We need our own benchtop probe scanner for interference work. Our people take it in the van to customers' labs, put it on a bench, and sweep a small magnetic loop probe a few millimetres over a powered circuit board while an analyser (50 ohm, standing to the right) records. It moves the probe in X, Y and Z and turns it about the vertical, at least between two directions at right angles, with the loop staying within 0.5 mm of the same spot. It should tell apart sources 10 mm from each other. We'd build about 30 a year.

The board is live and wired, so it stays still during a scan, and the front and right side stay open for hands and leads. The usual board is 68 x 52 x 1.6 mm with 3.5 mm corners, parts 1.2 mm high on top, solder tails up to 3 mm below and 3.5 mm free round the edge. Bigger ones will come, so cover 150 x 140 mm. We sometimes turn the board a quarter turn by hand, and it should land in the same place each time. The probe has to lift 80 mm. Boards are never flat, so map the height without contact first. If the probe does come down on the usual board, 2.5 N is the most it may push. Sideways moves: 250 mm/s or better.

Everything it sweeps stays within 600 x 600 mm of bench and 650 mm of height, not counting plugs and cables that leave it, and it weighs 20 kg at most. Our control cabinet gives 24 V, 120 W continuous and 12 A for short peaks. It needs a stop button on the machine, nothing may drop when power goes, and fingers will be near the moving parts. We repair on site with hand tools, so an axis has to go back on without squaring it up again. Dry indoor labs only.

## Design

**A live board that must not move**

The board has supply leads on it, so the head does all the moving. A table that slides under a fixed bridge would drag those leads 140 mm back and forth. A gantry over a fixed board would hold the probe more stiffly, but its second upright stands on the right, where hands and leads go. So I use a cantilever: Y runs front to back on the left, an arm reaches right from it with X on its front, then Z, then the turning probe.

Strokes are 200 in Y, 180 in X and 100 in Z. The table is 182 x 196 mm, and the probe covers 173 x 159 mm of it. The rest of the Y stroke lies behind the table.

Y sits on two slotted posts, 50 x 50 x 162 mm and 150 mm apart, tied by an 8 mm seat plate. That leaves 139 mm between the fixture's top and the arm, enough for a hand. The base is a 350 x 380 x 10 mm aluminium plate. In steel it would weigh 10.4 kg against 3.6 kg and take the machine from about 16 kg to nearly 23 kg.

**What the overhang costs**

I estimate 2.8 kg for Z and head and 2.9 kg for the arm with X. With the carriage at the far right, the roll on Y's guide is (2.8 × 0.26 + 2.9 × 0.10) × 9.81 = 10 N·m. Across an 18 mm wide rail that is a couple of 560 N, so Y gets two guide blocks in line. X and Z have one each.

The beam is a 40 x 60 mm slotted section, 235 mm long. To keep the arm light it stops short of X's right end, and the carriage can stand 85 mm past the last pair of X's screws. In plain bending this is nothing, but the head hangs forward and twists the open channel: 2.2 N·m × 85 mm / (26 GPa × 3,500 mm⁴) is 2 mrad, or 0.35 mm at the probe tip, without counting the rail's help. It repeats, so the controller must correct it, from a table measured along X before release.

**Three axes with one inside**

Each linear axis is a channel milled from 6061 bar, with a size 9 wide rail and an 8 mm ball screw of 6 mm lead. The rail's groove, the ledges that place the screw's blocks and the dowel holes are cut in one set-up, so straightness comes from the machining and not from fitting.

A housed motor with a coupling would work, but it adds a coupling's length and a second set of bearings to every axis, two of which ride on the arm. I bond a frameless stator into the motor block and put the rotor on the screw's own journal. At 3,000 rpm the 6 mm lead gives 300 mm/s. Thrust is torque × 2π × 0.9 / lead: 89 N on Y from 0.095 N·m, and 60 N on X and Z from 0.064 N·m. Y moves about 6 kg with its own slider, so 3 m/s² asks 18 N plus what the screw and rotor need.

The screw's fixed end has a matched angular contact pair under a retainer plate. The far bearing slides in its seat, so the screw can grow. The encoders count turns without power, which saves home switches on these axes. Urethane buffers stand at both ends. In the end block the slider can squeeze them 2.35 mm before a guide block would touch.

Z would run down by itself, since a ball screw of this lead drives backwards. A spring-applied brake of 0.12 N·m holds 0.12 × 2π / 0.006 = 126 N against a head of about 14 N.

**Turning the loop on its own axis**

The coax leaves the probe upwards, just where the spindle is. A hollow spindle fails: an SMA plug is 8 mm across flats and the bearing journal is 6 mm. So the probe hangs in a fork whose legs stand 28 mm apart. Above the plug 20 mm are free, or 12 mm with the probe pushed right up, and the coax bows out to the front. A NEMA 14 stepper drives the spindle in line through an Oldham coupling. Its 0.05 N·m only has to beat bearing drag and the coax. A bearing pair and a steady bearing 37 mm lower carry the spindle. It turns 90 degrees each way, with stop pins 5 degrees further and a magnet and Hall switch for home. Keys in one groove down each leg line the probe holder up with the cross head.

The loop is bent from 1.2 mm semi-rigid 50 ohm coax and is 6.7 mm wide over the jacket. A dip of epoxy keeps metal off the live board. The probe can slide up 8 mm against a spring. At Z's buffer the usual board's tallest part has pushed it up 4.2 mm, where the spring gives 24.2 mm × 0.057 N/mm = 1.4 N and the probe's weight adds about 0.2 N.

A laser displacement sensor on the same head maps the board first. It works from 200 to 320 mm and stands 217 to 317 mm over the board through the whole Z stroke. Because laser and probe ride together, most of the arm's sag drops out of the height map.

**Holding and turning the board**

The board lies in an acetal fixture, on a 3 mm rim, under two printed turn buttons. The relief leaves 4 mm for solder tails. The fixture drops over one round and one diamond pin of different sizes, so it seats one way only. The table turns on a brass spigot, and a thumb screw's cone seats in it at each quarter turn. The turning corners clear the front post by nearly 8 mm.

**Cables**

The X chain bends at 31 mm radius. A 7 mm cable would see 4.4 diameters there, too tight for constant flexing, so four 4 mm screened cables run in it at 7.7 diameters. The Y chain bends at 63 mm and also takes X's 7 mm motor cable at 9. Six coded sockets sit on a panel under the seat plate, and Y's own is in its rear cap.

**Making 30 a year**

Nothing here pays for a mould or a casting. Plates and blocks are milled from 6061; posts, beam and gussets are sawn from 6063 sections; covers, trays and brackets are laser cut and folded; motor caps and brake cover are printed in PA12. Rails, screws, bearings, motors, chains and connectors are bought.

Posts and seat go on the base first, then Y, stage and table, arm, X, back plate, Z, the chains, and the head last. From the seat plate to the head plate, each actuator, plate and beam is set on the last by two dowels, one in a reamed hole and one in a slot, so a replaced axis comes back square.

**Check against the brief**

- Coverage 150 x 140 mm: met, 173 x 159 mm. Lift 80 mm: met, 95 mm from scanning height.
- Sideways speed 250 mm/s: met, 300.
- Two probe directions: met, any within 180 degrees. Loop within 0.5 mm: I expect 0.4 mm at worst, to be tested.
- Sources 10 mm apart: to be tested.
- Contact force 2.5 N: to be tested. On the usual board I expect about 1.6 N plus the sleeve's friction. Parts taller than 5 mm could use up the 8 mm before Z stops, so over those the controller sends the loop no lower than 1 mm above the highest point mapped beneath it.
- Height map without contact: met. The laser's spot, about 38 mm in front of the probe, reaches all the ground the probe covers. Quarter turns landing in the same place: to be tested.
- Still board, open front and right: met. Both posts stand on the left, and only the coax runs off to the right, 50 ohm as the analyser asks.
- Bench 600 x 600 mm: met, about 510 x 525 swept, with the table's corner at its farthest forward as it is turned. Height 650 mm: met, 577 over the Z cable's crest.
- Mass 20 kg: met by estimate. The parts add up to about 16 kg; to be weighed.
- 24 V and 120 W: met. All three servos at rated load would take 4.8 A, or 115 W, and the brake, laser and electronics would then go over, so the controller holds the three to 3 A together, or 72 W. With 5 W for the brake, 14 W for the stepper, 6 W for the laser and 5 W for the encoders and home switch that makes 102 W, and 18 W are left for losses and the drives' own electronics; if they need more, the 3 A is set lower. Even 4.8 A and the other 30 W make only 6 A, under the 12 A for peaks. The encoders and home switch need 5 V and the laser 12 V, so two converters, for 1 A and 0.5 A, come with the machine and go in the cabinet.
- Stop button: met, front left. No drop: met by the brake, 126 N against about 14.
- Fingers: the arm plate's end slopes back under the carriage to push a finger aside; to be tested. At the servos' peak torque Y would press 3 × 89 = 267 N on a finger caught elsewhere, so all three servo drives are capped at rated torque, which leaves 89 N on Y, and are set to back off when an axis is held up. Before release the push at each gap must be measured.
- Refitting an axis without squaring: met by the dowels. Their play leaves Z, the worst, 0.05 / 65 + 0.05 / 48 = 1.8 mrad at most, or 0.4 mm at the probe. Hex keys undo the screws; the servos are bonded in, so the whole axis is changed.
- Travel by van: open. X and Y have no brake and would run to and fro, so each needs a transport lock, which isn't in the model yet.

Other board sizes each need their own fixture.

design.py (build123d, millimetres) builds the pieces and their assembly, and ends with product, the parts list, where each made piece names the folder of its shop programs. Its other words: bodies: what moves as one, the first standing still; joins: how the copies of a body hold; joints: a tree, each at 0 in the pose drawn; after: joints that move first; holds_by: the pair that keeps a setting, or hand, or load; stops: copies that meet at the end of a range; loops: pins that close a linkage; couples: gears, screws, belts and cables; springs: their two ends; cables: drawn only; order: each copy with the way it comes from, and how far; show: about six seconds of the product at work; comes_out: pulls right out; beside: lies by the product; yearly: how many are made in a year; spec: the ratings, loads, sizes and flows of such a product; drives: what moves each axis; tools: tool points with their payload; tolerances: datums, sizes and fits that matter, by piece. Part 1 of 4:

FILE: design.py
"""Benchtop cartesian probe scanner: Y on two posts, X cantilevered from it, Z, and a turning magnetic loop probe."""
import math
from collections import namedtuple

from build123d import *


UP, DOWN, LEFT, RIGHT, FRONT, BACK = (0, 0, 1), (0, 0, -1), (-1, 0, 0), (1, 0, 0), (0, -1, 0), (0, 1, 0)
ABOVE, BELOW = (Align.CENTER, Align.CENTER, Align.MIN), (Align.CENTER, Align.CENTER, Align.MAX)
CUT = Mode.SUBTRACT
SIDES = (-1, 1)

# Metric screws, by thread size
PITCH = {2.5: 0.45, 3: 0.5, 4: 0.7, 5: 0.8, 6: 1.0}
TAP_DRILL = {2.5: 2.05, 3: 2.5, 4: 3.3, 5: 4.2, 6: 5.0}
CLEARANCE = {2.5: 2.9, 3: 3.4, 4: 4.5, 5: 5.5, 6: 6.6}
COUNTERBORE = {3: 6.0, 4: 8.0, 5: 9.5, 6: 11.0}
SINK = 2.24  # ISO 10642 head, in thread diameters
DOWEL_D, DOWEL_L, DOWEL_IN = 3, 8, 4
DOWEL_TIGHT, DOWEL_SLIP, DOWEL_SLOT = 2.98, 3.02, (5, 3.03)  # reamed; the second dowel of a pair lies in a milled slot
CLINCH_HOLE = 4.2  # M3 self-clinching nut
RUBBER_NIP = 0.5  # a rubber plug is so much wider than its hole
LEAD_IN = 0.4


def corners(x, y, dx, dy):
    return [(x + i * dx / 2, y + j * dy / 2) for j in SIDES for i in SIDES]


def level(points, z):
    return [(x, y, z) for x, y in points]


def polar(radius, degrees):
    return radius * math.cos(math.radians(degrees)), radius * math.sin(math.radians(degrees))


# Base
BASE_W, BASE_D, BASE_T, BASE_R = 350, 380, 10, 8
FOOT_D, FOOT_H, FOOT_WEB = 24, 10, 4
FEET = [(x, y) for y in (-168, 168) for x in (-153, 0, 153)]
DECK = FOOT_H + BASE_T

# Slotted sections: slot 6, for M5 slot nuts
SLOT_MOUTH, SLOT_LIP, SLOT_W, SLOT_KNEE, SLOT_FLOOR, SLOT_DEPTH = 6, 1.8, 11, 3.2, 5.5, 6
POST_W, POST_H, POST_PITCH, POST_VOID = 50, 162, 25, 20
POST_X, POST_YS = -111, (-40, 110)
POST_CORES = corners(0, 0, POST_PITCH, POST_PITCH)
GUSSET_W, GUSSET_FOOT, GUSSET_H, GUSSET_WALL, GUSSET_SOLE = 38, 35, 48, 5, 7
GUSSET_WEB, GUSSET_WINDOW = (24, 32), (19.5, 26.5)
GUSSET_BOLT_OUT, GUSSET_BOLT_UP = 29.5, 40
GUSSETS = [(POST_YS[0], -90), (POST_YS[0], 0), (POST_YS[0], 180),  # post, and the way the gusset points
           (POST_YS[1], 0), (POST_YS[1], 90), (POST_YS[1], 180)]
SEAT_T, SEAT_REAR = 8, 215
SEAT_Z = DECK + POST_H

# Stop box
BOX_W, BOX_D, BOX_H, BOX_T, BOX_FOOT, BOX_Y = 35, 46, 38, 1, 10, -165
BOX_SCREWS = corners(0, 0, 48, 28)
BUTTON_HOLE, BUTTON_D, BUTTON_TRAVEL = 16.2, 20, 3
GROMMET_HOLE, GROMMET_Z = 8, 14
THIN_CABLE_D, CLIP_GRIP = 3.5, 0.2
STOP_CABLE_X, STOP_CLIP_YS, CLIP_REACH, CLIP_T = -174, (10, 145), 6, 2
EARTH_BASE, EARTH_STAGE, EARTH_X, LUG_T, LUG_L = (-20, 176), (-39, 45), -44, 0.8, 14

# Stage, table and fixture
STAGE_X, STAGE_Y = 52, -89
STAGE_FOOT, STAGE_BODY, STAGE_PAD = (90, 140, 8), (70, 116, 38), (32, 2, 14)
STAGE_BOLTS, STAGE_SCREWS = corners(0, 0, 78, 128), corners(0, 0, 50, 90)
SPIGOT_D, SPIGOT_L, SPIGOT_FLANGE_D, SPIGOT_FLANGE_T, SPIGOT_BORE = 50, 26, 68, 11, 38
GROOVE_D, GROOVE_W, INDEX_D, INDEX_SINK = 46, 6.5, 2.5, 4.4  # the thumb screw's cone runs in the groove, and seats at each quarter turn
LOCK_Z, LOCK_L, LOCK_TIP = 22, 40, 1
LOCK_TURNS, LOCK_OUT = 2.5, 23  # turns that free the table, which the groove still keeps on, and that take the screw out
TABLE, TABLE_CHAMFER, TABLE_SCREWS = (182, 196, 5), 1, corners(0, 0, 40, 40)
TABLE_Z = DECK + STAGE_FOOT[2] + STAGE_BODY[2] + SPIGOT_FLANGE_T
FIXTURE, FIXTURE_Y, FIXTURE_CORNER, NEST_DEPTH = (160, 70, 13), -108, 8, 1
SAMPLE, SAMPLE_X, SAMPLE_R, NEST_PLAY = (68, 52, 1.6), -4, 3.5, 0.2
RELIEF_LEDGE, RELIEF_DEPTH = 3, 5  # room for solder tails under the board
TURN_D, TURN_OUT, TURN_REACH, TURN_T, TURN_SUNK = 9, 6.5, 5, 1.2, 1.5  # two turn buttons, no higher than the board's parts
TURN_BUTTONS = [(SAMPLE_X + s * (SAMPLE[0] / 2 + TURN_OUT), 0) for s in SIDES]
TURN_H = TURN_SUNK + SAMPLE[2] - NEST_DEPTH + TURN_T
ROUND_PIN, DIAMOND_PIN, PIN_X = 8, 6, 60  # unlike, so that the fixture seats one way only
PIN_PROUD, PIN_NOSE, PIN_PLAY, PIN_LEAD_IN = 8, 3, 0.1, 1.5
PIN_SHANK, PIN_SHANK_L, PIN_HOLE = 4, 10, 4.02  # a nut under the table draws each pin's head down
FIXTURE_PINS = {ROUND_PIN: (-PIN_X, 0), DIAMOND_PIN: (PIN_X, 0)}
TABLE_PINS = {d: (x, FIXTURE_Y - STAGE_Y + y) for d, (x, y) in FIXTURE_PINS.items()}
FIXTURE_Z = TABLE_Z + TABLE[2]
SAMPLE_Z = FIXTURE_Z + FIXTURE[2] - NEST_DEPTH

# Actuators: x runs along the screw, away from the motor, z up from the mounting face
FLOOR_T, RAIL_Z, CHANNEL_W, LEDGE_H, WALL_T, WALL_H, MOUNT_THREAD = 6, 5, 32, 9, 2.5, 22, 4
# The rail is pushed against one flank of a groove in the floor, and its blocks against one in the slider
DATUM_ROOM, SADDLE_W, SADDLE_DEPTH = 0.3, 34, 1.5
AXIS_H, CROWN_H, CROWN_W, SHOULDER_H = 26, 42, 28, 20
COVER_T, COVER_R, SKIRT_L = 2, 3, 7  # the cover's dome is two bends and two straight skirts
BLOCK_L, BLOCK_PLAY, BLOCK_TOP_W, BLOCK_KNEE, PLUG_L = 32, 0.04, 25, 30, 8
BLOCK_H = CROWN_H - COVER_T
COVER_SCREW_X, COVER_SCREW_Y, FLOOR_SCREW_Y, FLOOR_SCREW_XS = 14, 9.5, 12, (-10, 26)
CAP_T, CAP_ROOM, CAP_FLANGE, TONGUE_W, TONGUE_T, TONGUE_END, PRINT_PLAY = 4, 8, 3, 27, 1.7, -2, 0.3  # the cores turn in the cap's room
CAP_POST, CAP_POST_D = (11, 36.5), 5.4
TONGUE_PAD = (-14, -5)  # the tongue rests on the motor block here
GLAND_D, GLAND_L, PANEL_NUT_T, PANEL_PLAY, BOOT_L, SLEEVE_L = 12, 7, 3, 0.2, 16, 48
BEARING_BORE, BEARING_D, BEARING_W, RING_D = 6, 15, 5, 8.9  # 696, and 719/6 at the screws' fixed ends
SHOULDER_D, SHOULDER_L, LOCK_PITCH, LOCK_NUT_L = 13, 2, 0.75, 5
NIP = 0.1  # the pair is ground to its preload and clamped solid; its outer rings stand so far proud for the retainer
RETAINER_AT = BLOCK_L + NIP
BEARINGS_AT = RETAINER_AT - 2 * BEARING_W
SHIM = (12, 14.9, 0.2)  # under the outer rings; a narrower pair gets a thicker one, so that it stands as proud
# The servo is built in: its stator is bonded in the motor block, its rotor on the screw's journal
STATOR_D, STATOR_BORE, STATOR_AT, END_TURNS, END_TURNS_D, LEAD_ROOM, BOND = 25, 14, 8, 4, 17, 3, 0.04
ROTOR_D, ROTOR_SPACER = 13.4, (6.02, 8.5, 18)
ROTOR_AT = BEARINGS_AT - ROTOR_SPACER[2]
LOCK_TAKE_UP = 2  # the lock nut's thread runs on under the rotor, so that the nut clamps the narrowest pair too
STUB_D, STUB_L, TARGET = 4, 3.5, (8, 5)  # the encoder's magnet, on the screw's tail
ENCODER_D, ENCODER_L, ENCODER_FLANGE, ENCODER_SCREW = 22, 9, 3, (12.5, 12.5)
MOTOR_PLUG_YS, MOTOR_PLUG_ZS, MOTOR_PLUG_XS = (12, 19), (16, 26), (-3, -8, -15)  # power on one side, encoder and brake on the other
FAR_FLOAT, FAR_PRESS, FAR_RELIEF = 0.5, 0.005, 11  # the far bearing is tight on the screw (k5) and slides in its seat
FAR_SEAT = BEARING_W + 2 * FAR_FLOAT
RETAINER, RETAINER_HOLE, RETAINER_SCREW_Y = (31, 18, 3), 12, 11.5
SCREW_D, LEAD, SCREW_ROOM = 8, 6, 10
NUT_D, NUT_L, NUT_FLANGE, NUT_SCREW_Y = 15, 21, (29, 17, 3.5), 11.5
NUT_BORE = NUT_D + 0.5  # the nut finds the screw's line in this room, and is held by its flange alone
RAIL_W, RAIL_H, RAIL_PITCH, RAIL_START, RAIL_WEB = 18, 7, 30, 34, 2.5  # MGW9
GUIDE_L, GUIDE_W, GUIDE_H, GUIDE_GAP, GUIDE_HOLES, GUIDE_THREAD = 39.3, 30, 12, 2.9, corners(0, 0, 12, 21), 3  # MGW9C
BUFFER_D, BUFFER_L, BUFFER_SEAT, BUFFER_Y = 5, 8.5, 3.5, 11.5  # two meet the slider 1 past its stroke
BUFFER_HEAD_D = 7.5  # the head takes the blow, and passes the far bearing as the end block goes on
BUFFER_HOLE = BUFFER_D - RUBBER_NIP
RING_BUFFER, RING_BUFFER_NECK = (9.6, 16, 3.5), 2.5  # meets the nut's flange 1 past the other end
HOME, OVERRUN = 60, 23  # from x = 0, inside the motor block, to the nearest guide block's middle, and from the farthest to the end block
SLIDER_H, SLIDER_HALF, CORE_W, CORE_H, ARM_ZS, GUIDE_SCREW_Z = 44, 17, 29, 36.5, (23.5, 29.5), 30.3
SLIDER_Z = RAIL_Z + GUIDE_H
BRAKE_D, BRAKE_L, BRAKE_HUB_D, BRAKE_COLLAR_D, BRAKE_HUB_L, BRAKE_SCREW_Y = 26, 12, 9, 12.5, 17, 10
HOOD_L, HOOD_T, HOOD_FOOT, HOOD_BOSS, HOOD_SCREW, LEAD_HOLE = 20, 1.8, 7, 12.3, (19.3, 20), (-19.3, 12.3)
BUSH_D, BUSH_L, LEAD_D = 5, 7.5, 1.8
LEAD_CLIP, LEAD_CLIP_WALL, LEAD_CLIP_XS = (8, 5, 1), 0.8, (35, 75, 115, 155)  # they keep the brake's lead on the ledge, clear of the slider


class Actuator(namedtuple("Actuator", "name width flat lean stroke blocks stack rim thread mount_y mount_xs pins wing wing_xs slider")):
    """One linear axis. flat, lean: the cover's top and its bends; blocks: guide blocks along the slider; stack: the motor's iron;
    wing: inner and outer face of the slider's wings; slider: where it stands."""

    @property
    def rear(self):
        """The motor block's face toward the encoder."""
        return STATOR_AT - self.stack - 2 * END_TURNS - LEAD_ROOM

    @property
    def tail(self):
        return self.rear - ENCODER_L - CAP_ROOM - GLAND_L

    @property
    def thread_end(self):
        return ROTOR_AT - self.stack - LOCK_NUT_L - 0.6

    @property
    def far(self):
        return HOME + self.stroke + 2 * max(self.blocks) + OVERRUN

    @property
    def end(self):
        return self.far + PLUG_L + self.rim

    @property
    def slider_half(self):
        return SLIDER_HALF + max(self.blocks)

    @property
    def travel(self):
        """From the slider's place toward the motor, and away from it."""
        back = self.slider - HOME - max(self.blocks)
        return back, self.stroke - back

    @property
    def mounts(self):
        return [(x, s * self.mount_y) for x in self.mount_xs for s in SIDES]

    @property
    def wing_holes(self):
        return [(x, s * sum(self.wing) / 2) for x in self.wing_xs for s in SIDES]

    @property
    def wing_pins(self):
        return [(sum(self.wing_xs) / 2, s * sum(self.wing) / 2) for s in SIDES]

    @property
    def rail_holes(self):
        length = self.far - 1 - RAIL_START
        count = int((length - 10) // RAIL_PITCH) + 1
        return [(RAIL_START + length / 2 + (k - (count - 1) / 2) * RAIL_PITCH, 0) for k in range(count)]

    @property
    def floor_screws(self):
        return [(x, s * FLOOR_SCREW_Y) for x in (*FLOOR_SCREW_XS, self.far + PLUG_L / 2) for s in SIDES]

    @property
    def cover_screws(self):
        return [(x, s * COVER_SCREW_Y) for x in (COVER_SCREW_X, self.far + PLUG_L / 2) for s in SIDES]

    @property
    def guide_screws(self):
        return [(at + x, y) for at in self.blocks for x, y in GUIDE_HOLES]

    def cap_screws(self, x):
        return [(x, s * self.mount_y, LEDGE_H / 2) for s in SIDES]


Y_AXIS = Actuator("Y", 60, 28, 65, 200, (-20, 20), 31, 12, 5, 23.5, (80, 170, 310), ((100, 23.5), (290, 23.5)), (32, 42), (-8, 30), 238)
X_AXIS = Actuator("X", 50, 25, 80, 180, (0,), 21, 4, 4, 20, (-15, 70, 155), ((8, 11.5), (140, 11.5)), (20, 28), (-12, 12), 134)
Z_AXIS = Actuator("Z", 50, 25, 80, 100, (0,), 21, 4, 4, 20, (20, 130), ((55, 11.5), (120, 11.5)), (20, 28), (-12, 12), 155)
Y_MOTOR_Y, X_MOTOR_X, Z_MOTOR_Z = 235, -90, 450

# Arm
PLATE_T, SUNK_M4, SUNK_M5 = 8, 4.2, 5
ARM_Z = SEAT_Z + SEAT_T + SLIDER_H
ARM_LEFT, ARM_FRONT = -153, -40
ARM_RAMP = (70, 35)  # the plate's end slopes back, and pushes a finger out of the carriage's way
BEAM_D, BEAM_H, BEAM_PITCH, BEAM_VOID, BEAM_SUNK = 40, 60, 20, (22, 26), 6.5
BEAM_LEFT, BEAM_RIGHT, BEAM_FRONT = -160, 75, 15
BEAM_Y, BEAM_Z = BEAM_FRONT + BEAM_D / 2, ARM_Z + PLATE_T + BEAM_H / 2
BEAM_TOP = BEAM_Z + BEAM_H / 2
BEAM_BOLTS = [(x, BEAM_Y + s * BEAM_PITCH / 2) for x in (-130, -90, 50) for s in SIDES]
BEAM_PINS = [(-145, BEAM_Y), (62, BEAM_Y)]  # they square X to Y
BEAM_END_HOLES = [(BEAM_Y + s * BEAM_PITCH / 2, BEAM_Z + BEAM_PITCH) for s in SIDES]

# Head: plates lie with x to the right and y up, measured from the slider that carries them
HEAD_X = X_MOTOR_X + X_AXIS.slider
HEAD_RISE = 10  # the head plate's zero lies so far above its slider's middle
HEAD_Z = Z_MOTOR_Z - Z_AXIS.slider + HEAD_RISE
BACK_PLATE_Y = BEAM_FRONT - SLIDER_H
HEAD_PLATE_Y = BACK_PLATE_Y - PLATE_T - SLIDER_H
BACK_PLATE_YS, EAR_W, EAR_H = (-29, 182), 19, 28
RELAY_AT, RELAY_SCREW, RELAY_HOLE = (35, 168), 9, 9
BACK_CLAMP_Y, CHAIN_ARM_HOLES = 140, [(-10, 72), (10, 72)]
HEAD_PLATE_W, HEAD_PLATE_YS = 70, (-65, 92)
SPACER_X, SPACER_W, SPACER_D, SPACER_SUNK, BRACKET_YS = -29, 12, 40, 22, (7, 89)
SPACER_SCREWS, BRACKET_SCREWS = [(SPACER_X, 48), (SPACER_X, 70)], [(SPACER_X, 17), (SPACER_X, 82)]
HEAD_SOCKET_Y, HEAD_SOCKET_WALL, HEAD_SOCKET_ROOM = 33, 3, 16
LASER_NOTCH_Y, LASER_CLIP_AT = 41, (-4, 64)  # the spacer clamps the laser's cable to the head plate
LASER_PLATE_T, LASER_PLATE_RIGHT, LASER_PLATE_CORNER = 5, 76, (26, 39)  # its right end
LASER_OUTLINE = [(-15, 13), (80, 13), (87, 66), (66, 92), (-15, 92)]
LASER_T, LASER_SUNK, LASER_SCREWS = 25, 4.5, [(15, 18), (20, 84)]
LASER_LEAD, LASER_PLUG_L = (74, 77, 9), 12
COAX_CLIP_AT, COAX_COIL_R = (68, 24), 17  # a slack turn of the coax lies behind the laser
COAX_SLACK_R = 30  # the coax is 1 m long, and what the head's travel draws out of it lies in a turn on the bench

# Probe axis: z up from the floor
REACH = 19
PROBE_Y = HEAD_PLATE_Y - PLATE_T - REACH
FRAME_W, FRAME_ZS, WINDOW_ZS, FRAME_WALL = 44, (246, 302), (258, 293.5), 3
FRAME_SCREWS, FRAME_PIN_ZS = corners(0, 276, 28, 18), (252, 298)
STEPPER_W, STEPPER_L, STEPPER_PILOT, STEPPER_SHAFT, STEPPER_THREAD = 35, 28, 22, 19, 4  # NEMA 14
STEPPER_BOLTS, PILOT_PLAY, KEY_HOLE = corners(0, 0, 26, 26), 0.1, 5.8  # screws and key come up through the frame's floor
SHAFT_D, SHAFT_FLAT, HUB_D, HUB_L, DISC_L = 5, 2, 15, 5.5, 3.5  # the Oldham coupling takes up the pilot's play
COUPLING_L = 2 * HUB_L + DISC_L
STEPPER_PLUG, STEPPER_PLUG_X = (10, 12, 6), 7
HOUSING_H, HOUSING_FRONT, HOUSING_WALL, HOUSING_TOP, HOUSING_ROOM, HOUSING_SCREW_X = 30, -11, 4, 3, 29, 18.2
HOUSING_Z = FRAME_ZS[0] - HOUSING_H
STEADY_BORE, STEADY_D, STEADY_RING_D, STEADY_LIP = 8, 16, 10.6, 14  # 688, fitted like a screw's far bearing
STEADY_T, STEADY_SCREWS = 6, [(-HOUSING_SCREW_X, 7), (HOUSING_SCREW_X, -7)]
STEADY_Z, STEADY_SHOULDER = HOUSING_Z - STEADY_T, HOUSING_Z + FAR_FLOAT
HOME_BOARD, HOME_BOARD_Z, HOME_BOARD_HOLES, WASHER_T = (28, 22, 1.6), 228, [(-10, 6.5), (10, 6.5)], 0.5
HOME_BOARD_R, HOME_BOARD_HOLE, HOME_PLUG = 1, 2.7, (-8.5, -6)
HOME_LEAD = (-6, HOME_BOARD_Z + HOME_PLUG[1])
COLLAR_D, COLLAR_BORE, COLLAR_H, COLLAR_Z, MAGNET_D, MAGNET_L, MAGNET_SEAT = 19, 10.1, 7, 230, 3, 2, 3.1
DOG_L, DOG_PIN_L, DOG_PIN_Y = 8, 12, 4.2  # the collar's set screw meets a pin 5 degrees past each end of the range
DOG_PINS = [(s * FRAME_W / 2, DOG_PIN_Y, COLLAR_Z + COLLAR_H / 2) for s in SIDES]
SPINDLE_D, SPINDLE_TIP_D, SPINDLE_TIP_L, SPINDLE_STEP, FLAT_DEPTH = 10, 6, 14, 2, 0.5
CROSS_HEAD, CROSS_HEAD_Z, CROSS_SCREW_ZS = (28, 14, 16), 189, (4, 12)
LEG_T, LEG_D, LEG_TOE, LEG_Z, LEG_SUNK = 10, 12, 13, 137, 3
KEY_W, KEY_H, KEY_PLAY, KEYWAY_DEPTH = 6, 1.3, 0.04, 1.5  # one groove down each leg lines the holder up with the cross head
HOLDER_H, HOLDER_SCREW_Y, HOLDER_BORE = 10, 8, 7.12  # reamed 9/32 in; the sleeve slides in it, with room for the acetal's growth
SLEEVE_D, SLEEVE_NOSE_D, SLEEVE_Z, SLEEVE_FLANGE, SLEEVE_BORE = 7, 5, 117, (8.5, 1.5), 3
# The probe hangs by its yoke, and slides up against a light spring when it touches the work
LIFT, YOKE_W, YOKE_YS, YOKE_H, YOKE_Z = 8, 11, (-7.5, 12.5), 5, LEG_Z + HOLDER_H
PILOT_Y, PILOT_D, PILOT_L, PILOT_THREAD, PILOT_HOLE = 9, 4, 25, 6, 4.1  # a shoulder screw guides the spring and clocks the yoke
SPRING_WIRE, SPRING_D, SPRING_COILS, SPRING_FREE, SPRING_L = 0.35, 5.4, 18, 40, PILOT_L - YOKE_H  # 1.1 to 1.6 N
COAX_D, JACKET_T, CORE_D, CORE_TAIL = 1.2, 0.1, 0.3, 2  # 0.047 in semi-rigid coax with PTFE, 50 ohm
LOOP_R, LOOP_FLAT, NECK_TURN, COAT_T = 1.8, 1.9, 45, 0.2  # the loop's shape and its insulating coat
PROBE_GAP, SLEEVE_TOP = 3, YOKE_Z + YOKE_H
TIP_Z = SAMPLE_Z + SAMPLE[2] + PROBE_GAP

# Cable chains, trays and clamps
Chain = namedtuple("Chain", "name pitch width height bend lower upper")  # bend: turning pins in the loop; lower, upper: links in the two runs
Y_CHAIN, X_CHAIN = Chain("Y", 25, 48, 20, 8, 7, 4), Chain("X", 20, 28, 18, 5, 14, 7)
CHEEK_T, CHEEK_GAP, CHAIN_FLOOR, CHAIN_SLACK = 1.8, 0.25, 2.5, 5
TRAY_T, TRAY_WALL, TRAY_CORNER, BRACKET_T, PANEL_T = 1.5, 15, 6, 4, 3
Y_TRAY_XS, Y_TRAY_YS, Y_TRAY_Z = (-234, -166), (-130, 112), 150
Y_TRAY_SPARE = [(sum(Y_TRAY_XS) / 2 + s * 22, Y_TRAY_YS[0] + 10) for s in SIDES]
X_TRAY_XS, X_TRAY_YS = (-168, 181), (33, 100)
X_TRAY_SCREWS = [(x, BEAM_Y + BEAM_PITCH / 2) for x in (-140, -40, 60)]
Y_CHAIN_X, Y_CHAIN_START, X_CHAIN_Y, X_CHAIN_START = -204, 77.5, 76, -123
HANGER_XS, HANGER_YS = (-112, -155, -230), (-12, 56)
HANGER_BOLTS, Y_TRAY_SCREWS = corners(-127, 22, 16, 52), [(-175.5, y) for y in (-4, 22, 48)]
PANEL_X, PANEL_W, PANEL_H, PANEL_FOOT, PANEL_SCREWS = -126, 78, 62, 28, [(5, -20), (25, -20)]
SOCKETS = {"X": (-26, -21), "Laser": (0, -21), "Z signal": (26, -21), "Stop": (-26, -47), "Head": (0, -47), "Z power": (26, -47)}
SOCKET_D, SOCKET_NOSE, SOCKET_L, PLUG_LENGTH = 12, 14, 16, 22
PANEL_BOLTS = [(PANEL_X + x, SEAT_REAR + y) for x, y in PANEL_SCREWS]
CABLE_D, CABLE_GRIP = 7, 0.4  # clamps and glands are so much closer than the cable
FLEX_D, FLEX_PITCH, FLEX_SHIFT = 4, 4.4, 3.8  # four thin chain cables, which the X chain bends at 7.7 diameters; in the Y chain they lie to the right
X_LANES = {name: (k - 1.5) * FLEX_PITCH for k, name in enumerate(("Z power", "Z signal", "Head", "Laser"))}
Y_LANES = {"X": FLEX_SHIFT - 2 * FLEX_PITCH - CABLE_D / 2 - 0.4, **{name: FLEX_SHIFT - lane for name, lane in X_LANES.items()}}
CLAMP, CLAMP_SCREW, CLAMP_GAP = (40, 8, 12), 16, 20


def loop_height(chain):
    """Between the pins of the lower and the upper run."""
    return chain.pitch / math.tan(math.pi / 2 / chain.bend)


def chain_end_holes(chain):
    return [(chain.pitch / 2, s * (chain.width / 2 - 8.5)) for s in SIDES]


def chain_fixings(chain):
    """Along the chain from its first pin: the screws of the fixed end and its clamp, then those of the moving end and its clamp."""
    last = (chain.lower - chain.upper) * chain.pitch
    return [(chain_end_holes(chain), [(-CLAMP_GAP, s * CLAMP_SCREW) for s in SIDES]),
            ([(last + x, y) for x, y in chain_end_holes(chain)], [(last - CLAMP_GAP, s * CLAMP_SCREW) for s in SIDES])]


Y_FIXED, Y_MOVING = [[(Y_CHAIN_X + y, Y_CHAIN_START - x) for x, y in end + clamp] for end, clamp in chain_fixings(Y_CHAIN)]
X_FIXED, X_MOVING = [[(X_CHAIN_START + x, X_CHAIN_Y + y) for x, y in end + clamp] for end, clamp in chain_fixings(X_CHAIN)]
Y_ARM_Z = Y_TRAY_Z + TRAY_T + loop_height(Y_CHAIN)
X_ARM_Z = BEAM_TOP + TRAY_T + loop_height(X_CHAIN)


# ---------------------------------------------------------------- features

def spots(way, points):
    """Places on a face that looks toward way."""
    return [Plane(origin=point, z_dir=way).location for point in points]


def drilled(way, points, d, depth):
    with Locations(*spots(way, points)):
        Cylinder(d / 2, depth, align=BELOW, mode=CUT)


def tapped(way, points, size, depth, blind=True):
    drilled(way, points, size, depth)
    if blind:
        drilled(way, points, TAP_DRILL[size], depth + 2 * PITCH[size])


def counterbored(way, points, size, depth, sunk):
    drilled(way, points, CLEARANCE[size], depth)
    drilled(way, points, COUNTERBORE[size], sunk)


def countersunk(way, points, size, depth):
    drilled(way, points, CLEARANCE[size], depth)
    with Locations(*spots(way, points)):
        Cone(size / 2, SINK * size / 2, (SINK - 1) * size / 2, align=BELOW, mode=CUT)


def seat(way, point, d, depth, lead_in=LEAD_IN):
    """A close bore with its lead-in."""
    drilled(way, [point], d, depth)
    with Locations(*spots(way, [point])):
        Cone(d / 2, d / 2 + lead_in, lead_in, align=BELOW, mode=CUT)


def located(way, points, depth):
    """For a pair of dowels: a reamed hole, and a slot that points at it."""
    drilled(way, points[:1], DOWEL_SLIP, depth)
    with BuildSketch() as slot:
        SlotOverall(*DOWEL_SLOT)
    extrude(Plane(origin=points[1], x_dir=Vector(points[1]) - Vector(points[0]), z_dir=way) * slot.sketch, -depth, mode=CUT)


def block(xs, ys, zs, mode=Mode.ADD):
    with Locations([(sum(xs) / 2, sum(ys) / 2, sum(zs) / 2)]):
        Box(abs(xs[1] - xs[0]), abs(ys[1] - ys[0]), abs(zs[1] - zs[0]), mode=mode)


def both(width):
    return -width / 2, width / 2


def outline(points, radius=0):
    with BuildSketch() as face:
        with BuildLine():
            Polyline(*points, close=True)
        make_face()
        if radius:
            fillet(face.vertices(), radius)
    return face.sketch


def plate(xs, ys, radius=2):
    return outline([(xs[0], ys[0]), (xs[1], ys[0]), (xs[1], ys[1]), (xs[0], ys[1])], radius)


def turned(profile):
    """A body of revolution about z, from (radius, z) corners."""
    revolve(Plane.XZ * outline(profile), Axis.Z)


def along_x(section, start, end, mode=Mode.ADD):
    extrude(Plane.YZ.offset(start) * section, end - start, dir=RIGHT, mode=mode)


def along_y(section, start, end, mode=Mode.ADD):
    extrude(Plane.XZ.offset(-start) * section, end - start, dir=BACK, mode=mode)


def along_z(section, start, end, mode=Mode.ADD):
    extrude(Plane.XY.offset(start) * section, end - start, dir=UP, mode=mode)


def bent(path, t, radius=None):
    """Section of bent sheet, with an inner radius of t if none is given; the metal lies left of the path."""
    ways, r = [(Vector(b) - Vector(a)).normalized() for a, b in zip(path, path[1:])], radius or t
    lefts = [Vector(-w.Y, w.X) for w in ways]
    inner = [Vector(p) + s * t for p, s in zip(path, [lefts[0], *((a + b) / (1 + a.dot(b)) for a, b in zip(lefts, lefts[1:])), lefts[-1]])]
    with BuildSketch() as section:
        add(outline([*path, *inner[::-1]]))
        for k, (a, b) in enumerate(zip(ways, ways[1:]), 1):
            for corner, size in zip((path[k], inner[k]), (r + t, r) if a.cross(b).Z > 0 else (r, r + t)):
                fillet(section.vertices().sort_by_distance(corner)[0], size)
    return section.sketch


def mirrored(right):
    """An outline from its right half."""
    return outline([*right, *((-y, z) for y, z in right[::-1])])


def slot_section():
    """A slot that opens toward +y."""
    half = [(SLOT_MOUTH / 2, 0), (SLOT_MOUTH / 2, -SLOT_LIP), (SLOT_W / 2, -SLOT_LIP), (SLOT_W / 2, -SLOT_KNEE), (SLOT_FLOOR / 2, -SLOT_DEPTH)]
    return outline([*((-x, y) for x, y in half), *half[::-1]])


def dome(half, shoulder, foot=0):
    """The actuators' ends: upright sides that curve in to the flat crown."""
    with BuildSketch() as face:
        with BuildLine():
            Polyline((0, foot), (half, foot), (half, shoulder))
            TangentArc((half, shoulder), (CROWN_W / 2, CROWN_H), tangent=(0, 1))
            Line((CROWN_W / 2, CROWN_H), (0, CROWN_H))
            mirror(about=Plane.YZ)
        make_face()
    return face.sketch


def inset(section, distance):
    with BuildSketch() as face:
        add(section)
        offset(amount=-distance, kind=Kind.INTERSECTION)
    return face.sketch


# ---------------------------------------------------------------- base and posts

def gusset_place(post_y, angle):
    return Pos(POST_X, post_y, DECK) * Rot(0, 0, angle) * Pos(POST_W / 2, 0, 0)


POST_BOLTS = [(POST_X + x, post_y + y) for post_y in POST_YS for x, y in POST_CORES]
GUSSET_SOLE_HOLES = [(GUSSET_BOLT_OUT, s * POST_PITCH / 2, GUSSET_SOLE) for s in SIDES]
GUSSET_WALL_HOLES = [(GUSSET_WALL, s * POST_PITCH / 2, GUSSET_BOLT_UP) for s in SIDES]
GUSSET_BOLTS = [tuple((gusset_place(*g) * Pos(*hole)).position)[:2] for g in GUSSETS for hole in GUSSET_SOLE_HOLES]
STOP_CLIPS = [(STOP_CABLE_X + CLIP_REACH, y) for y in STOP_CLIP_YS]


def make_base_plate():
    with BuildPart() as base:
        along_z(plate(both(BASE_W), both(BASE_D), BASE_R), 0, BASE_T)
        counterbored(DOWN, level(POST_BOLTS, 0), 6, BASE_T, 6.2)
        tapped(UP, level(GUSSET_BOLTS + [(STAGE_X + x, STAGE_Y + y) for x, y in STAGE_BOLTS], BASE_T), 5, BASE_T, blind=False)
        tapped(UP, level(FEET, BASE_T), 4, BASE_T, blind=False)
        tapped(UP, level([(POST_X + x, BOX_Y + y) for x, y in BOX_SCREWS] + STOP_CLIPS + [EARTH_BASE], BASE_T), 3, BASE_T, blind=False)
    return base.part


def post_section():
    with BuildSketch() as section:
        RectangleRounded(POST_W, POST_W, 2)
        with PolarLocations(POST_W / 2, 4), Locations(*[(0, s * POST_PITCH / 2) for s in SIDES]):
            add(slot_section(), rotation=-90, mode=CUT)
        with Locations(*POST_CORES):
            Circle(TAP_DRILL[6] / 2, mode=CUT)
        with BuildSketch(mode=CUT):
            RectangleRounded(POST_W - 6, 9, 2)
            RectangleRounded(9, POST_W - 6, 2)
            Rectangle(POST_VOID, POST_VOID, rotation=45)
    return section.sketch


def make_post():
    with BuildPart() as post:
        along_z(post_section(), 0, POST_H)
        tapped(DOWN, level(POST_CORES, 0), 6, 15, blind=False)
        tapped(UP, level(POST_CORES, POST_H), 6, 15, blind=False)
    return post.part


def gusset_section():
    with BuildSketch() as section:
        add(outline([(0, 0), (GUSSET_FOOT, 0), (GUSSET_FOOT, GUSSET_SOLE), (GUSSET_WEB[0], GUSSET_SOLE),
                     (GUSSET_WALL, GUSSET_WEB[1]), (GUSSET_WALL, GUSSET_H), (0, GUSSET_H)], 0.5))
        add(outline([(GUSSET_WALL, GUSSET_SOLE), (GUSSET_WINDOW[0], GUSSET_SOLE), (GUSSET_WALL, GUSSET_WINDOW[1])], 1), mode=CUT)
    return section.sketch


def make_gusset():
    with BuildPart() as gusset:
        along_y(gusset_section(), *both(GUSSET_W))
        drilled(UP, GUSSET_SOLE_HOLES, CLEARANCE[5], GUSSET_SOLE)
        drilled(RIGHT, GUSSET_WALL_HOLES, CLEARANCE[5], GUSSET_WALL)
    return gusset.part


def on_seat(points):
    """From the Y actuator's coordinates to the seat plate's."""
    return [(y, Y_MOTOR_Y - x) for x, y in points]


def make_seat_plate():
    with BuildPart() as seat_plate:
        along_z(plate(both(Y_AXIS.width), (Y_MOTOR_Y - Y_AXIS.end, SEAT_REAR), 3), 0, SEAT_T)
        countersunk(UP, [(x - POST_X, y, SEAT_T) for x, y in POST_BOLTS], 6, SEAT_T)
        tapped(UP, level(on_seat(Y_AXIS.mounts), SEAT_T), MOUNT_THREAD, SEAT_T, blind=False)
        located(UP, level(on_seat(Y_AXIS.pins), SEAT_T), SEAT_T)
        tapped(UP, [(x - POST_X, y, SEAT_T) for x, y in HANGER_BOLTS + PANEL_BOLTS], 4, SEAT_T, blind=False)
    return seat_plate.part


def make_stop_box():
    side, end, reach = BOX_W / 2, BOX_D / 2, BOX_W / 2 + BOX_FOOT
    with BuildPart() as box:
        hat = [(reach, BOX_T), (side, BOX_T), (side, BOX_H), (-side, BOX_H), (-side, BOX_T), (-reach, BOX_T)]
        along_y(bent(hat, BOX_T), *both(BOX_D - 4 * BOX_T))
        along_x(bent([(end, BOX_T), (end, BOX_H), (-end, BOX_H), (-end, BOX_T)], BOX_T), *both(BOX_W - 4 * BOX_T))
        drilled(UP, [(0, 0, BOX_H)], BUTTON_HOLE, BOX_T)
        drilled(BACK, [(0, end, GROMMET_Z)], GROMMET_HOLE, BOX_T)
        drilled(UP, level(BOX_SCREWS, BOX_T), CLEARANCE[3], BOX_T)
    return box.part


# ---------------------------------------------------------------- stage and table

def make_stage_foot():
    w, d, t = STAGE_FOOT
    with BuildPart() as foot:
        along_z(plate(both(w), both(d)), 0, t)
        drilled(DOWN, level(STAGE_BOLTS, 0), CLEARANCE[5], t)
        countersunk(DOWN, level(STAGE_SCREWS, 0), 5, t)
        tapped(DOWN, [(*EARTH_STAGE, 0)], 3, t, blind=False)
    return foot.part


def make_stage_body():
    w, d, h = STAGE_BODY
    with BuildPart() as body:
        along_z(plate(both(w), both(d), 3), 0, h)
        block(both(STAGE_PAD[0]), (-d / 2 - STAGE_PAD[1], -d / 2), (0, STAGE_PAD[2]))
        seat(UP, (0, 0, h), SPIGOT_D, h)
        tapped(DOWN, level(STAGE_SCREWS, 0), 5, 10)
        drilled(FRONT, [(0, -d / 2, LOCK_Z)], CLEARANCE[5], 20)
        tapped(FRONT, [(0, -d / 2, LOCK_Z)], 5, d / 2, blind=False)
    return body.part


GROOVE_Z = LOCK_Z - STAGE_BODY[2]
INDEX_WAYS = (FRONT, RIGHT, BACK, LEFT)


def make_table_spigot():
    r, bore, flange, floor = SPIGOT_D / 2 - 0.03, SPIGOT_BORE / 2, SPIGOT_FLANGE_D / 2, GROOVE_D / 2
    low, high = GROOVE_Z - GROOVE_W / 2, GROOVE_Z + GROOVE_W / 2
    with BuildPart() as spigot:
        turned([(bore, -SPIGOT_L), (r - 1, -SPIGOT_L), (r, 1 - SPIGOT_L), (r, low), (floor, low), (floor, high), (r, high), (r, 0),
                (flange, 0), (flange, SPIGOT_FLANGE_T), (bore, SPIGOT_FLANGE_T)])
        for way in INDEX_WAYS:
            seat(way, (way[0] * floor, way[1] * floor, GROOVE_Z), INDEX_D, floor - bore + 0.5, (INDEX_SINK - INDEX_D) / 2)
        tapped(UP, level(TABLE_SCREWS, SPIGOT_FLANGE_T), 4, SPIGOT_FLANGE_T, blind=False)
    return spigot.part


def make_table():
    w, d, t = TABLE
    with BuildPart() as table:
        along_z(plate(both(w), both(d), 3), 0, t)
        chamfer(table.edges().group_by(Axis.Z)[-1], TABLE_CHAMFER)
        countersunk(UP, level(TABLE_SCREWS, t), 4, t)
        drilled(UP, level(TABLE_PINS.values(), t), PIN_HOLE, t)
    return table.part


def nest_section(margin, radius):
    return plate([SAMPLE_X + x for x in both(SAMPLE[0] + 2 * margin)], both(SAMPLE[1] + 2 * margin), radius)


def make_board_fixture():
    w, d, h = FIXTURE
    with BuildPart() as fixture:
        Box(w, d, h, align=ABOVE)
        chamfer(fixture.edges().filter_by(Axis.Z), FIXTURE_CORNER)
        along_z(nest_section(NEST_PLAY, SAMPLE_R + NEST_PLAY), h - NEST_DEPTH, h, CUT)
        along_z(nest_section(-RELIEF_LEDGE, SAMPLE_R), h - RELIEF_DEPTH, h, CUT)
        drilled(UP, level(TURN_BUTTONS, h), TURN_D + 2 * PRINT_PLAY, TURN_SUNK)
        tapped(UP, level(TURN_BUTTONS, h - TURN_SUNK), 3, 7.5)
        for pin, at in FIXTURE_PINS.items():
            seat(DOWN, (*at, 0), pin + PIN_PLAY, PIN_PROUD + 1, PIN_LEAD_IN)
    return fixture.part


def make_turn_button():
    """Its nose points along x, over the board's edge."""
    with BuildPart() as button:
        Cylinder(TURN_D / 2, TURN_H, align=ABOVE)
        with BuildSketch(Plane.XY.offset(TURN_H)), Locations((TURN_REACH / 2, 0)):
            SlotCenterToCenter(TURN_REACH, TURN_D)
        extrude(amount=-TURN_T)
        countersunk(UP, [(0, 0, TURN_H)], 3, TURN_H)
    return button.part


# ---------------------------------------------------------------- actuators

def channel_section(axis):
    half, inner, ledge = axis.width / 2, axis.width / 2 - WALL_T, CHANNEL_W / 2
    return mirrored([(half, 0), (half, WALL_H), (inner, WALL_H), (inner, LEDGE_H), (ledge, LEDGE_H), (ledge, FLOOR_T)])


def datum_groove(width):
    """The flank at -y is the datum; the other stands clear."""
    return -width / 2, width / 2 + DATUM_ROOM


def actuator_base(axis):
    with BuildPart() as base:
        along_x(channel_section(axis), axis.tail, axis.far + PLUG_L)
        block((axis.tail, axis.far + PLUG_L), datum_groove(RAIL_W), (RAIL_Z, FLOOR_T), CUT)
        tapped(UP, level(axis.rail_holes, RAIL_Z), 3, RAIL_Z, blind=False)
        countersunk(DOWN, level(axis.floor_screws, 0), 3, FLOOR_T)
        drilled(DOWN, level(axis.pins, 0), DOWEL_TIGHT, LEDGE_H)
        tapped(LEFT, axis.cap_screws(axis.tail), 3, 7)
        if axis is Y_AXIS:  # screwed down from above, before its cover goes on
            drilled(DOWN, level(axis.mounts, 0), CLEARANCE[MOUNT_THREAD], LEDGE_H)
            tapped(RIGHT, axis.cap_screws(axis.far + PLUG_L), 3, 7)
        else:
            tapped(DOWN, level(axis.mounts, 0), MOUNT_THREAD, LEDGE_H, blind=False)
    return base.part


def make_y_base():
    return actuator_base(Y_AXIS)


def make_x_base():
    return actuator_base(X_AXIS)


def make_z_base():
    return actuator_base(Z_AXIS)


def cover_corners(axis):
    """Of the cover's outside, from the hem of one skirt to that of the other."""
    reach = (COVER_R + COVER_T) * math.tan(math.radians(axis.lean / 2))
    out, down = polar(reach + SKIRT_L, axis.lean)
    right = [(axis.flat / 2 + reach + out, CROWN_H - down), (axis.flat / 2 + reach, CROWN_H)]
    return [*right, *((-y, z) for y, z in right[::-1])]


def cover_blank(axis):
    with BuildPart() as cover:
        along_x(bent(cover_corners(axis), COVER_T, COVER_R), axis.tail, axis.far + PLUG_L)
    return cover.part


def notch_section(axis):
    return plate((axis.tail - 10, TONGUE_END), both(TONGUE_W), 2.5)


def actuator_cover(axis):
    with BuildPart() as cover:
        add(cover_blank(axis))
        along_z(notch_section(axis), BLOCK_KNEE, CROWN_H, CUT)
        drilled(UP, level(axis.cover_screws, CROWN_H), CLEARANCE[3], COVER_T)
    return cover.part


def make_y_cover():
    return actuator_cover(Y_AXIS)


def make_x_cover():
    return actuator_cover(X_AXIS)


def make_z_cover():
    return actuator_cover(Z_AXIS)


def block_section():
    """Sits between the ledges, under the cover."""
    half = (CHANNEL_W - BLOCK_PLAY) / 2
    return mirrored([(half - LEAD_IN, FLOOR_T), (half, FLOOR_T + LEAD_IN), (half, BLOCK_KNEE), (BLOCK_TOP_W / 2, BLOCK_H)])


def beside_axis(x, y, z=AXIS_H):
    return [(x, s * y, z) for s in SIDES]


def motor_block(axis):
    with BuildPart() as housing:
        along_x(block_section(), axis.rear, BLOCK_L)
        seat(LEFT, (axis.rear, 0, AXIS_H), STATOR_D, STATOR_AT - axis.rear)
        seat(RIGHT, (BLOCK_L, 0, AXIS_H), BEARING_D, BLOCK_L - BEARINGS_AT + SHIM[2])
        drilled(RIGHT, [(BLOCK_L, 0, AXIS_H)], SHOULDER_D, BLOCK_L)
        tapped(RIGHT, beside_axis(BLOCK_L, RETAINER_SCREW_Y), 3, 6)
        tapped(LEFT, beside_axis(axis.rear, *ENCODER_SCREW), 3, 6)
        tapped(LEFT, beside_axis(axis.rear, *CAP_POST), 2.5, 7)
        tapped(UP, beside_axis(COVER_SCREW_X, COVER_SCREW_Y, BLOCK_H), 3, 5)
        tapped(DOWN, [(x, s * FLOOR_SCREW_Y, FLOOR_T) for x in FLOOR_SCREW_XS for s in SIDES], 3, 7)
    return housing.part


def make_y_motor_block():
    return motor_block(Y_AXIS)


def make_motor_block():
    return motor_block(X_AXIS)


def make_rotor_spacer():
    return ring(*ROTOR_SPACER)


def make_bearing_retainer():
    w, h, t = RETAINER
    with BuildPart() as retainer:
        along_z(plate(both(h), both(w)), 0, t)
        drilled(UP, [(0, 0, t)], RETAINER_HOLE, t)
        countersunk(UP, [(0, s * RETAINER_SCREW_Y, t) for s in SIDES], 3, t)
    return retainer.part


NOSE_R = {Y_AXIS: 5, X_AXIS: 2, Z_AXIS: 0}
NOSE_RECESS, NOSE_SUNK = 1.5, 5.5


def recess_section():
    return plate(both(CROWN_W - 3), (AXIS_H - 2, CROWN_H + 10), 4.5)


def end_block(axis):
    face = PLUG_L + axis.rim
    with BuildPart() as end:
        along_x(dome(axis.width / 2, SHOULDER_H), PLUG_L, face)
        if NOSE_R[axis]:
            fillet([e for e in end.edges().group_by(Axis.X)[-1] if e.center().Z > 1], NOSE_R[axis])
        along_x(block_section(), 0, PLUG_L)
        seat(LEFT, (0, 0, AXIS_H), BEARING_D, FAR_SEAT)
        drilled(LEFT, [(0, 0, AXIS_H)], FAR_RELIEF, face if axis is Z_AXIS else PLUG_L)
        drilled(LEFT, beside_axis(0, BUFFER_Y), BUFFER_HOLE, BUFFER_SEAT)
        tapped(UP, [(PLUG_L / 2, s * COVER_SCREW_Y, BLOCK_H) for s in SIDES], 3, 5)
        tapped(DOWN, [(PLUG_L / 2, s * FLOOR_SCREW_Y, FLOOR_T) for s in SIDES], 3, 7)
        if axis is Y_AXIS:
            along_x(recess_section(), face - NOSE_RECESS, face, CUT)
            counterbored(RIGHT, axis.cap_screws(face), 3, axis.rim, NOSE_SUNK)
        if axis is Z_AXIS:  # the brake, its cover and its lead
            tapped(RIGHT, beside_axis(face, BRAKE_SCREW_Y), 3, 5)
            tapped(RIGHT, [(face, s * HOOD_SCREW[0], HOOD_SCREW[1]) for s in SIDES], 3, axis.rim, blind=False)
            drilled(RIGHT, [(face, *LEAD_HOLE)], BUSH_D, axis.rim)
    return end.part


def make_y_end_block():
    return end_block(Y_AXIS)


def make_x_end_block():
    return end_block(X_AXIS)


def make_z_end_block():
    return end_block(Z_AXIS)


def winged_slider(axis):
    # The wings reach out through the side slits and up past the cover; the core under it
    (inner, outer), half, core = axis.wing, axis.slider_half, CORE_W / 2
    saddle, sole = SADDLE_W / 2, SLIDER_Z - SADDLE_DEPTH
    with BuildPart() as slider:
        along_x(mirrored([(saddle, sole), (saddle, ARM_ZS[0]), (outer, ARM_ZS[0]), (outer, SLIDER_H),
                          (inner, SLIDER_H), (inner, ARM_ZS[1]), (core, ARM_ZS[1]), (core, CORE_H)]), -half, half)
        block((-half, half), datum_groove(GUIDE_W), (sole, SLIDER_Z), CUT)
        seat(LEFT, (-half, 0, AXIS_H), NUT_BORE, NUT_L + 1)
        drilled(LEFT, [(-half, 0, AXIS_H)], SCREW_ROOM, 2 * half)
        tapped(LEFT, beside_axis(-half, NUT_SCREW_Y), 3, 5.5)
        counterbored(UP, level(axis.guide_screws, CORE_H), 3, CORE_H - SLIDER_Z, CORE_H - GUIDE_SCREW_Z)
        tapped(UP, level(axis.wing_holes, SLIDER_H), axis.thread, 9.5)
        drilled(UP, level(axis.wing_pins, SLIDER_H), DOWEL_TIGHT, DOWEL_IN + 1)
    return slider.part


def make_y_slider():
    return winged_slider(Y_AXIS)


def make_slider():
    return winged_slider(X_AXIS)


def under_cover(axis):
    """The room that the cover and the floor leave between them."""
    corners_ = cover_corners(axis)
    with BuildSketch() as section:
        add(outline([(corners_[0][0], FLOOR_T), *corners_, (corners_[-1][0], FLOOR_T)]))
        fillet(section.vertices().group_by(Axis.Y)[-1], COVER_R + COVER_T)
    return inset(section.sketch, COVER_T + PRINT_PLAY)


def motor_cap(axis):
    """Closes the motor's end: a plug in the channel, a tongue in the cover's notch, a flange on the ledges' ends and two posts to the encoder."""
    room, tongue = axis.width - 2 * (WALL_T + PRINT_PLAY), TONGUE_W - 2 * PRINT_PLAY
    plug, flange, post = (axis.tail, axis.tail + CAP_T), (axis.tail - CAP_FLANGE, axis.tail), axis.rear - ENCODER_FLANGE - axis.tail
    with BuildPart() as cap:
        along_x(under_cover(axis), *plug)
        block(plug, both(axis.width), (0, LEDGE_H + PRINT_PLAY), CUT)
        block(plug, both(room), (LEDGE_H + PRINT_PLAY, WALL_H))
        block(plug, both(CHANNEL_W - 2 * PRINT_PLAY), (FLOOR_T + PRINT_PLAY, WALL_H))
        block(plug, both(tongue), (BLOCK_KNEE, CROWN_H))
        along_z(plate((axis.tail, TONGUE_END - PRINT_PLAY), both(tongue), 2.5), CROWN_H - TONGUE_T, CROWN_H)
        block(TONGUE_PAD, both(BLOCK_TOP_W / 2), (BLOCK_H, CROWN_H))
        along_x(plate(both(axis.width), (0, LEDGE_H + 4), 1), *flange)
        with Locations(*spots(LEFT, beside_axis(axis.tail, *CAP_POST))):
            Cylinder(CAP_POST_D / 2, post, align=BELOW)
        drilled(LEFT, beside_axis(axis.tail, *CAP_POST), CLEARANCE[2.5], post)
        drilled(LEFT, axis.cap_screws(flange[0]), CLEARANCE[3], CAP_FLANGE)
        drilled(LEFT, [(axis.tail, 0, AXIS_H)], GLAND_D + PRINT_PLAY, CAP_T)
    return cap.part


def make_y_motor_cap():
    return motor_cap(Y_AXIS)


def make_motor_cap():
    return motor_cap(X_AXIS)

def make_brake_cover():
    shell = dome(Z_AXIS.width / 2, SHOULDER_H, HOOD_FOOT)
    screws = [(HOOD_L, s * HOOD_SCREW[0], HOOD_SCREW[1]) for s in SIDES]
    with BuildPart() as hood:
        along_x(shell, 0, HOOD_L)
        along_x(inset(shell, HOOD_T), 0, HOOD_L - HOOD_T, CUT)
        with Locations(*spots(RIGHT, screws)):
            Cylinder(4.5, HOOD_L, align=BELOW)
        counterbored(RIGHT, screws, 3, HOOD_L, HOOD_L - HOOD_BOSS)
    return hood.part


# ---------------------------------------------------------------- arm

def on_arm(points):
    """From the Y slider's coordinates to the arm plate's."""
    return [(POST_X + y, Y_MOTOR_Y - Y_AXIS.slider - x) for x, y in points]


def make_arm_plate():
    (run_, rise), rear = ARM_RAMP, BEAM_FRONT + BEAM_D
    with BuildPart() as arm:
        along_z(outline([(ARM_LEFT, ARM_FRONT), (BEAM_RIGHT - run_, ARM_FRONT), (BEAM_RIGHT, ARM_FRONT + rise), (BEAM_RIGHT, rear), (ARM_LEFT, rear)], 2), 0, PLATE_T)
        drilled(DOWN, level(on_arm(Y_AXIS.wing_holes), 0), CLEARANCE[Y_AXIS.thread], PLATE_T)
        located(DOWN, level(on_arm(Y_AXIS.wing_pins), 0), PLATE_T)
        drilled(DOWN, level(BEAM_PINS, 0), DOWEL_TIGHT, PLATE_T)
        counterbored(DOWN, level(BEAM_BOLTS, 0), 5, PLATE_T, SUNK_M5 + 0.2)
    return arm.part


def beam_section():
    with BuildSketch() as section:
        RectangleRounded(BEAM_D, BEAM_H, 1.5)
        for turn, reach, places in ((0, BEAM_H, both(BEAM_PITCH)), (90, BEAM_D, (-BEAM_PITCH, 0, BEAM_PITCH))):
            with Locations(Rot(0, 0, turn), Rot(0, 0, turn + 180)), Locations(*[(at, reach / 2) for at in places]):
                add(slot_section(), mode=CUT)
        RectangleRounded(*BEAM_VOID, 3, mode=CUT)
    return section.sketch


BEAM_MOUNTS = [(X_MOTOR_X + x, BEAM_D / 2, z) for x, z in X_AXIS.mounts]


def make_beam():
    with BuildPart() as beam:
        along_x(beam_section(), BEAM_LEFT, BEAM_RIGHT)
        counterbored(BACK, BEAM_MOUNTS, MOUNT_THREAD, BEAM_D, BEAM_SUNK)
        located(FRONT, [(X_MOTOR_X + x, -BEAM_D / 2, z) for x, z in X_AXIS.pins], DOWEL_IN + 1)
        located(DOWN, [(x, y - BEAM_Y, -BEAM_H / 2) for x, y in BEAM_PINS], DOWEL_IN + 1)
        tapped(LEFT, [(BEAM_LEFT, y - BEAM_Y, z - BEAM_Z) for y, z in BEAM_END_HOLES], 4, 8.5)
    return beam.part


# ---------------------------------------------------------------- trays and brackets

def make_y_tray():
    (left, right), top = Y_TRAY_XS, TRAY_T + TRAY_WALL
    with BuildPart() as tray:
        along_y(bent([(left, top), (left, 0), (right, 0), (right, top)], TRAY_T), *Y_TRAY_YS)
        fillet(tray.edges().filter_by(Axis.X).group_by(Axis.Z)[-1], TRAY_CORNER)
        drilled(UP, level(Y_TRAY_SCREWS, TRAY_T), CLEARANCE[3], TRAY_T)
        drilled(UP, level(Y_FIXED, TRAY_T), CLINCH_HOLE, TRAY_T)
        drilled(UP, level(Y_TRAY_SPARE, TRAY_T), CLEARANCE[5], TRAY_T)
    return tray.part


def make_x_tray():
    (front, rear), top = X_TRAY_YS, TRAY_WALL
    with BuildPart() as tray:
        along_x(bent([(front, top), (front, 0), (rear, 0), (rear, top)], TRAY_T), *X_TRAY_XS)
        fillet(tray.edges().filter_by(Axis.Y).group_by(Axis.Z)[-1], TRAY_CORNER)
        drilled(UP, level(X_TRAY_SCREWS, TRAY_T), CLEARANCE[5], TRAY_T)
        drilled(UP, level(X_FIXED, TRAY_T), CLINCH_HOLE, TRAY_T)
    return tray.part


def make_tray_hanger():
    (root, web, tip), drop = HANGER_XS, Y_TRAY_Z - SEAT_Z
    with BuildPart() as hanger:
        along_y(bent([(root, 0), (web, 0), (web, drop), (tip, drop)], BRACKET_T), *HANGER_YS)
        drilled(UP, level(HANGER_BOLTS, 0), CLEARANCE[4], BRACKET_T)
        tapped(UP, level(Y_TRAY_SCREWS, drop), 3, BRACKET_T, blind=False)
    return hanger.part


def make_socket_panel():
    with BuildPart() as panel:
        along_x(bent([(0, -PANEL_H), (0, 0), (-PANEL_FOOT, 0)], PANEL_T), *both(PANEL_W))
        drilled(UP, level(PANEL_SCREWS, 0), CLEARANCE[4], PANEL_T)
        drilled(BACK, [(x, 0, z) for x, z in SOCKETS.values()], SOCKET_D + PANEL_PLAY, PANEL_T)
    return panel.part


def make_y_chain_arm():
    """Its top lies at z = 0, under the chain's moving end."""
    tip, root = Y_CHAIN_X - Y_CHAIN.width / 2, Y_CHAIN_X + CLAMP[0] / 2 + 2
    front, rear = Y_MOVING[0][1] - 8, BEAM_FRONT + BEAM_D
    with BuildPart() as arm:
        along_y(bent([(tip, -BRACKET_T), (BEAM_LEFT, -BRACKET_T), (BEAM_LEFT, BEAM_TOP - Y_ARM_Z)], BRACKET_T), BEAM_FRONT, rear)
        block((tip, root), (front, BEAM_FRONT), (-BRACKET_T, 0))
        drilled(RIGHT, [(BEAM_LEFT, y, z - Y_ARM_Z) for y, z in BEAM_END_HOLES], CLEARANCE[4], BRACKET_T)
        tapped(UP, level(Y_MOVING, 0), 3, BRACKET_T, blind=False)
    return arm.part


def make_x_chain_arm():
    """Its top lies at z = 0, under the chain's moving end."""
    left, right = HEAD_X - 20, HEAD_X + 20
    tip, lane = X_MOVING[2][0] - 10, (X_CHAIN_Y - CLAMP[0] / 2 - 2, X_CHAIN_Y + CLAMP[0] / 2 + 2)
    heel, toe, neck = BEAM_Z + CHAIN_ARM_HOLES[0][1] - 8 - X_ARM_Z, X_MOVING[0][0] + 9, BACK_PLATE_Y + 20
    with BuildPart() as arm:
        along_x(bent([(neck, 0), (BACK_PLATE_Y, 0), (BACK_PLATE_Y, heel)], BRACKET_T), left, right)
        along_z(outline([(left, neck), (right, neck), (toe, lane[0]), (toe, lane[1]), (tip, lane[1]), (tip, lane[0])]), -BRACKET_T, 0)
        drilled(FRONT, [(HEAD_X + x, BACK_PLATE_Y, BEAM_Z + y - X_ARM_Z) for x, y in CHAIN_ARM_HOLES], CLEARANCE[4], BRACKET_T)
        tapped(UP, level(X_MOVING, 0), 3, BRACKET_T, blind=False)
    return arm.part


def cable_clamp(gates):
    """gates: the middle, the width and the cables' diameter of each."""
    w, d, h = CLAMP
    with BuildPart() as clamp:
        Box(w, d, h, align=ABOVE)
        for middle, width, cable_d in gates:
            block([middle + x for x in both(width)], both(d), (0, cable_d - CABLE_GRIP), CUT)
        drilled(UP, [(s * CLAMP_SCREW, 0, h) for s in SIDES], CLEARANCE[3], h)
    return clamp.part


def make_x_cable_clamp():
    return cable_clamp([(0, len(X_LANES) * FLEX_PITCH, FLEX_D)])


def make_y_cable_clamp():
    return cable_clamp([(FLEX_SHIFT, len(X_LANES) * FLEX_PITCH, FLEX_D), (Y_LANES["X"], CABLE_D + 0.8, CABLE_D)])


# ---------------------------------------------------------------- head

def upright(points, x_at=0):
    """From the Z actuator's coordinates to those of a plate; x_at is where the plate's origin lies along it."""
    return [(y, x_at - x) for x, y in points]


Z_MOUNTS = upright(Z_AXIS.mounts, Z_MOTOR_Z - BEAM_Z)
Z_PINS = upright(Z_AXIS.pins, Z_MOTOR_Z - BEAM_Z)
HEAD_SCREWS, HEAD_PINS = upright(Z_AXIS.wing_holes, -HEAD_RISE), upright(Z_AXIS.wing_pins, -HEAD_RISE)
RELAY_SCREWS = [(RELAY_AT[0], RELAY_AT[1] + s * RELAY_SCREW) for s in SIDES]
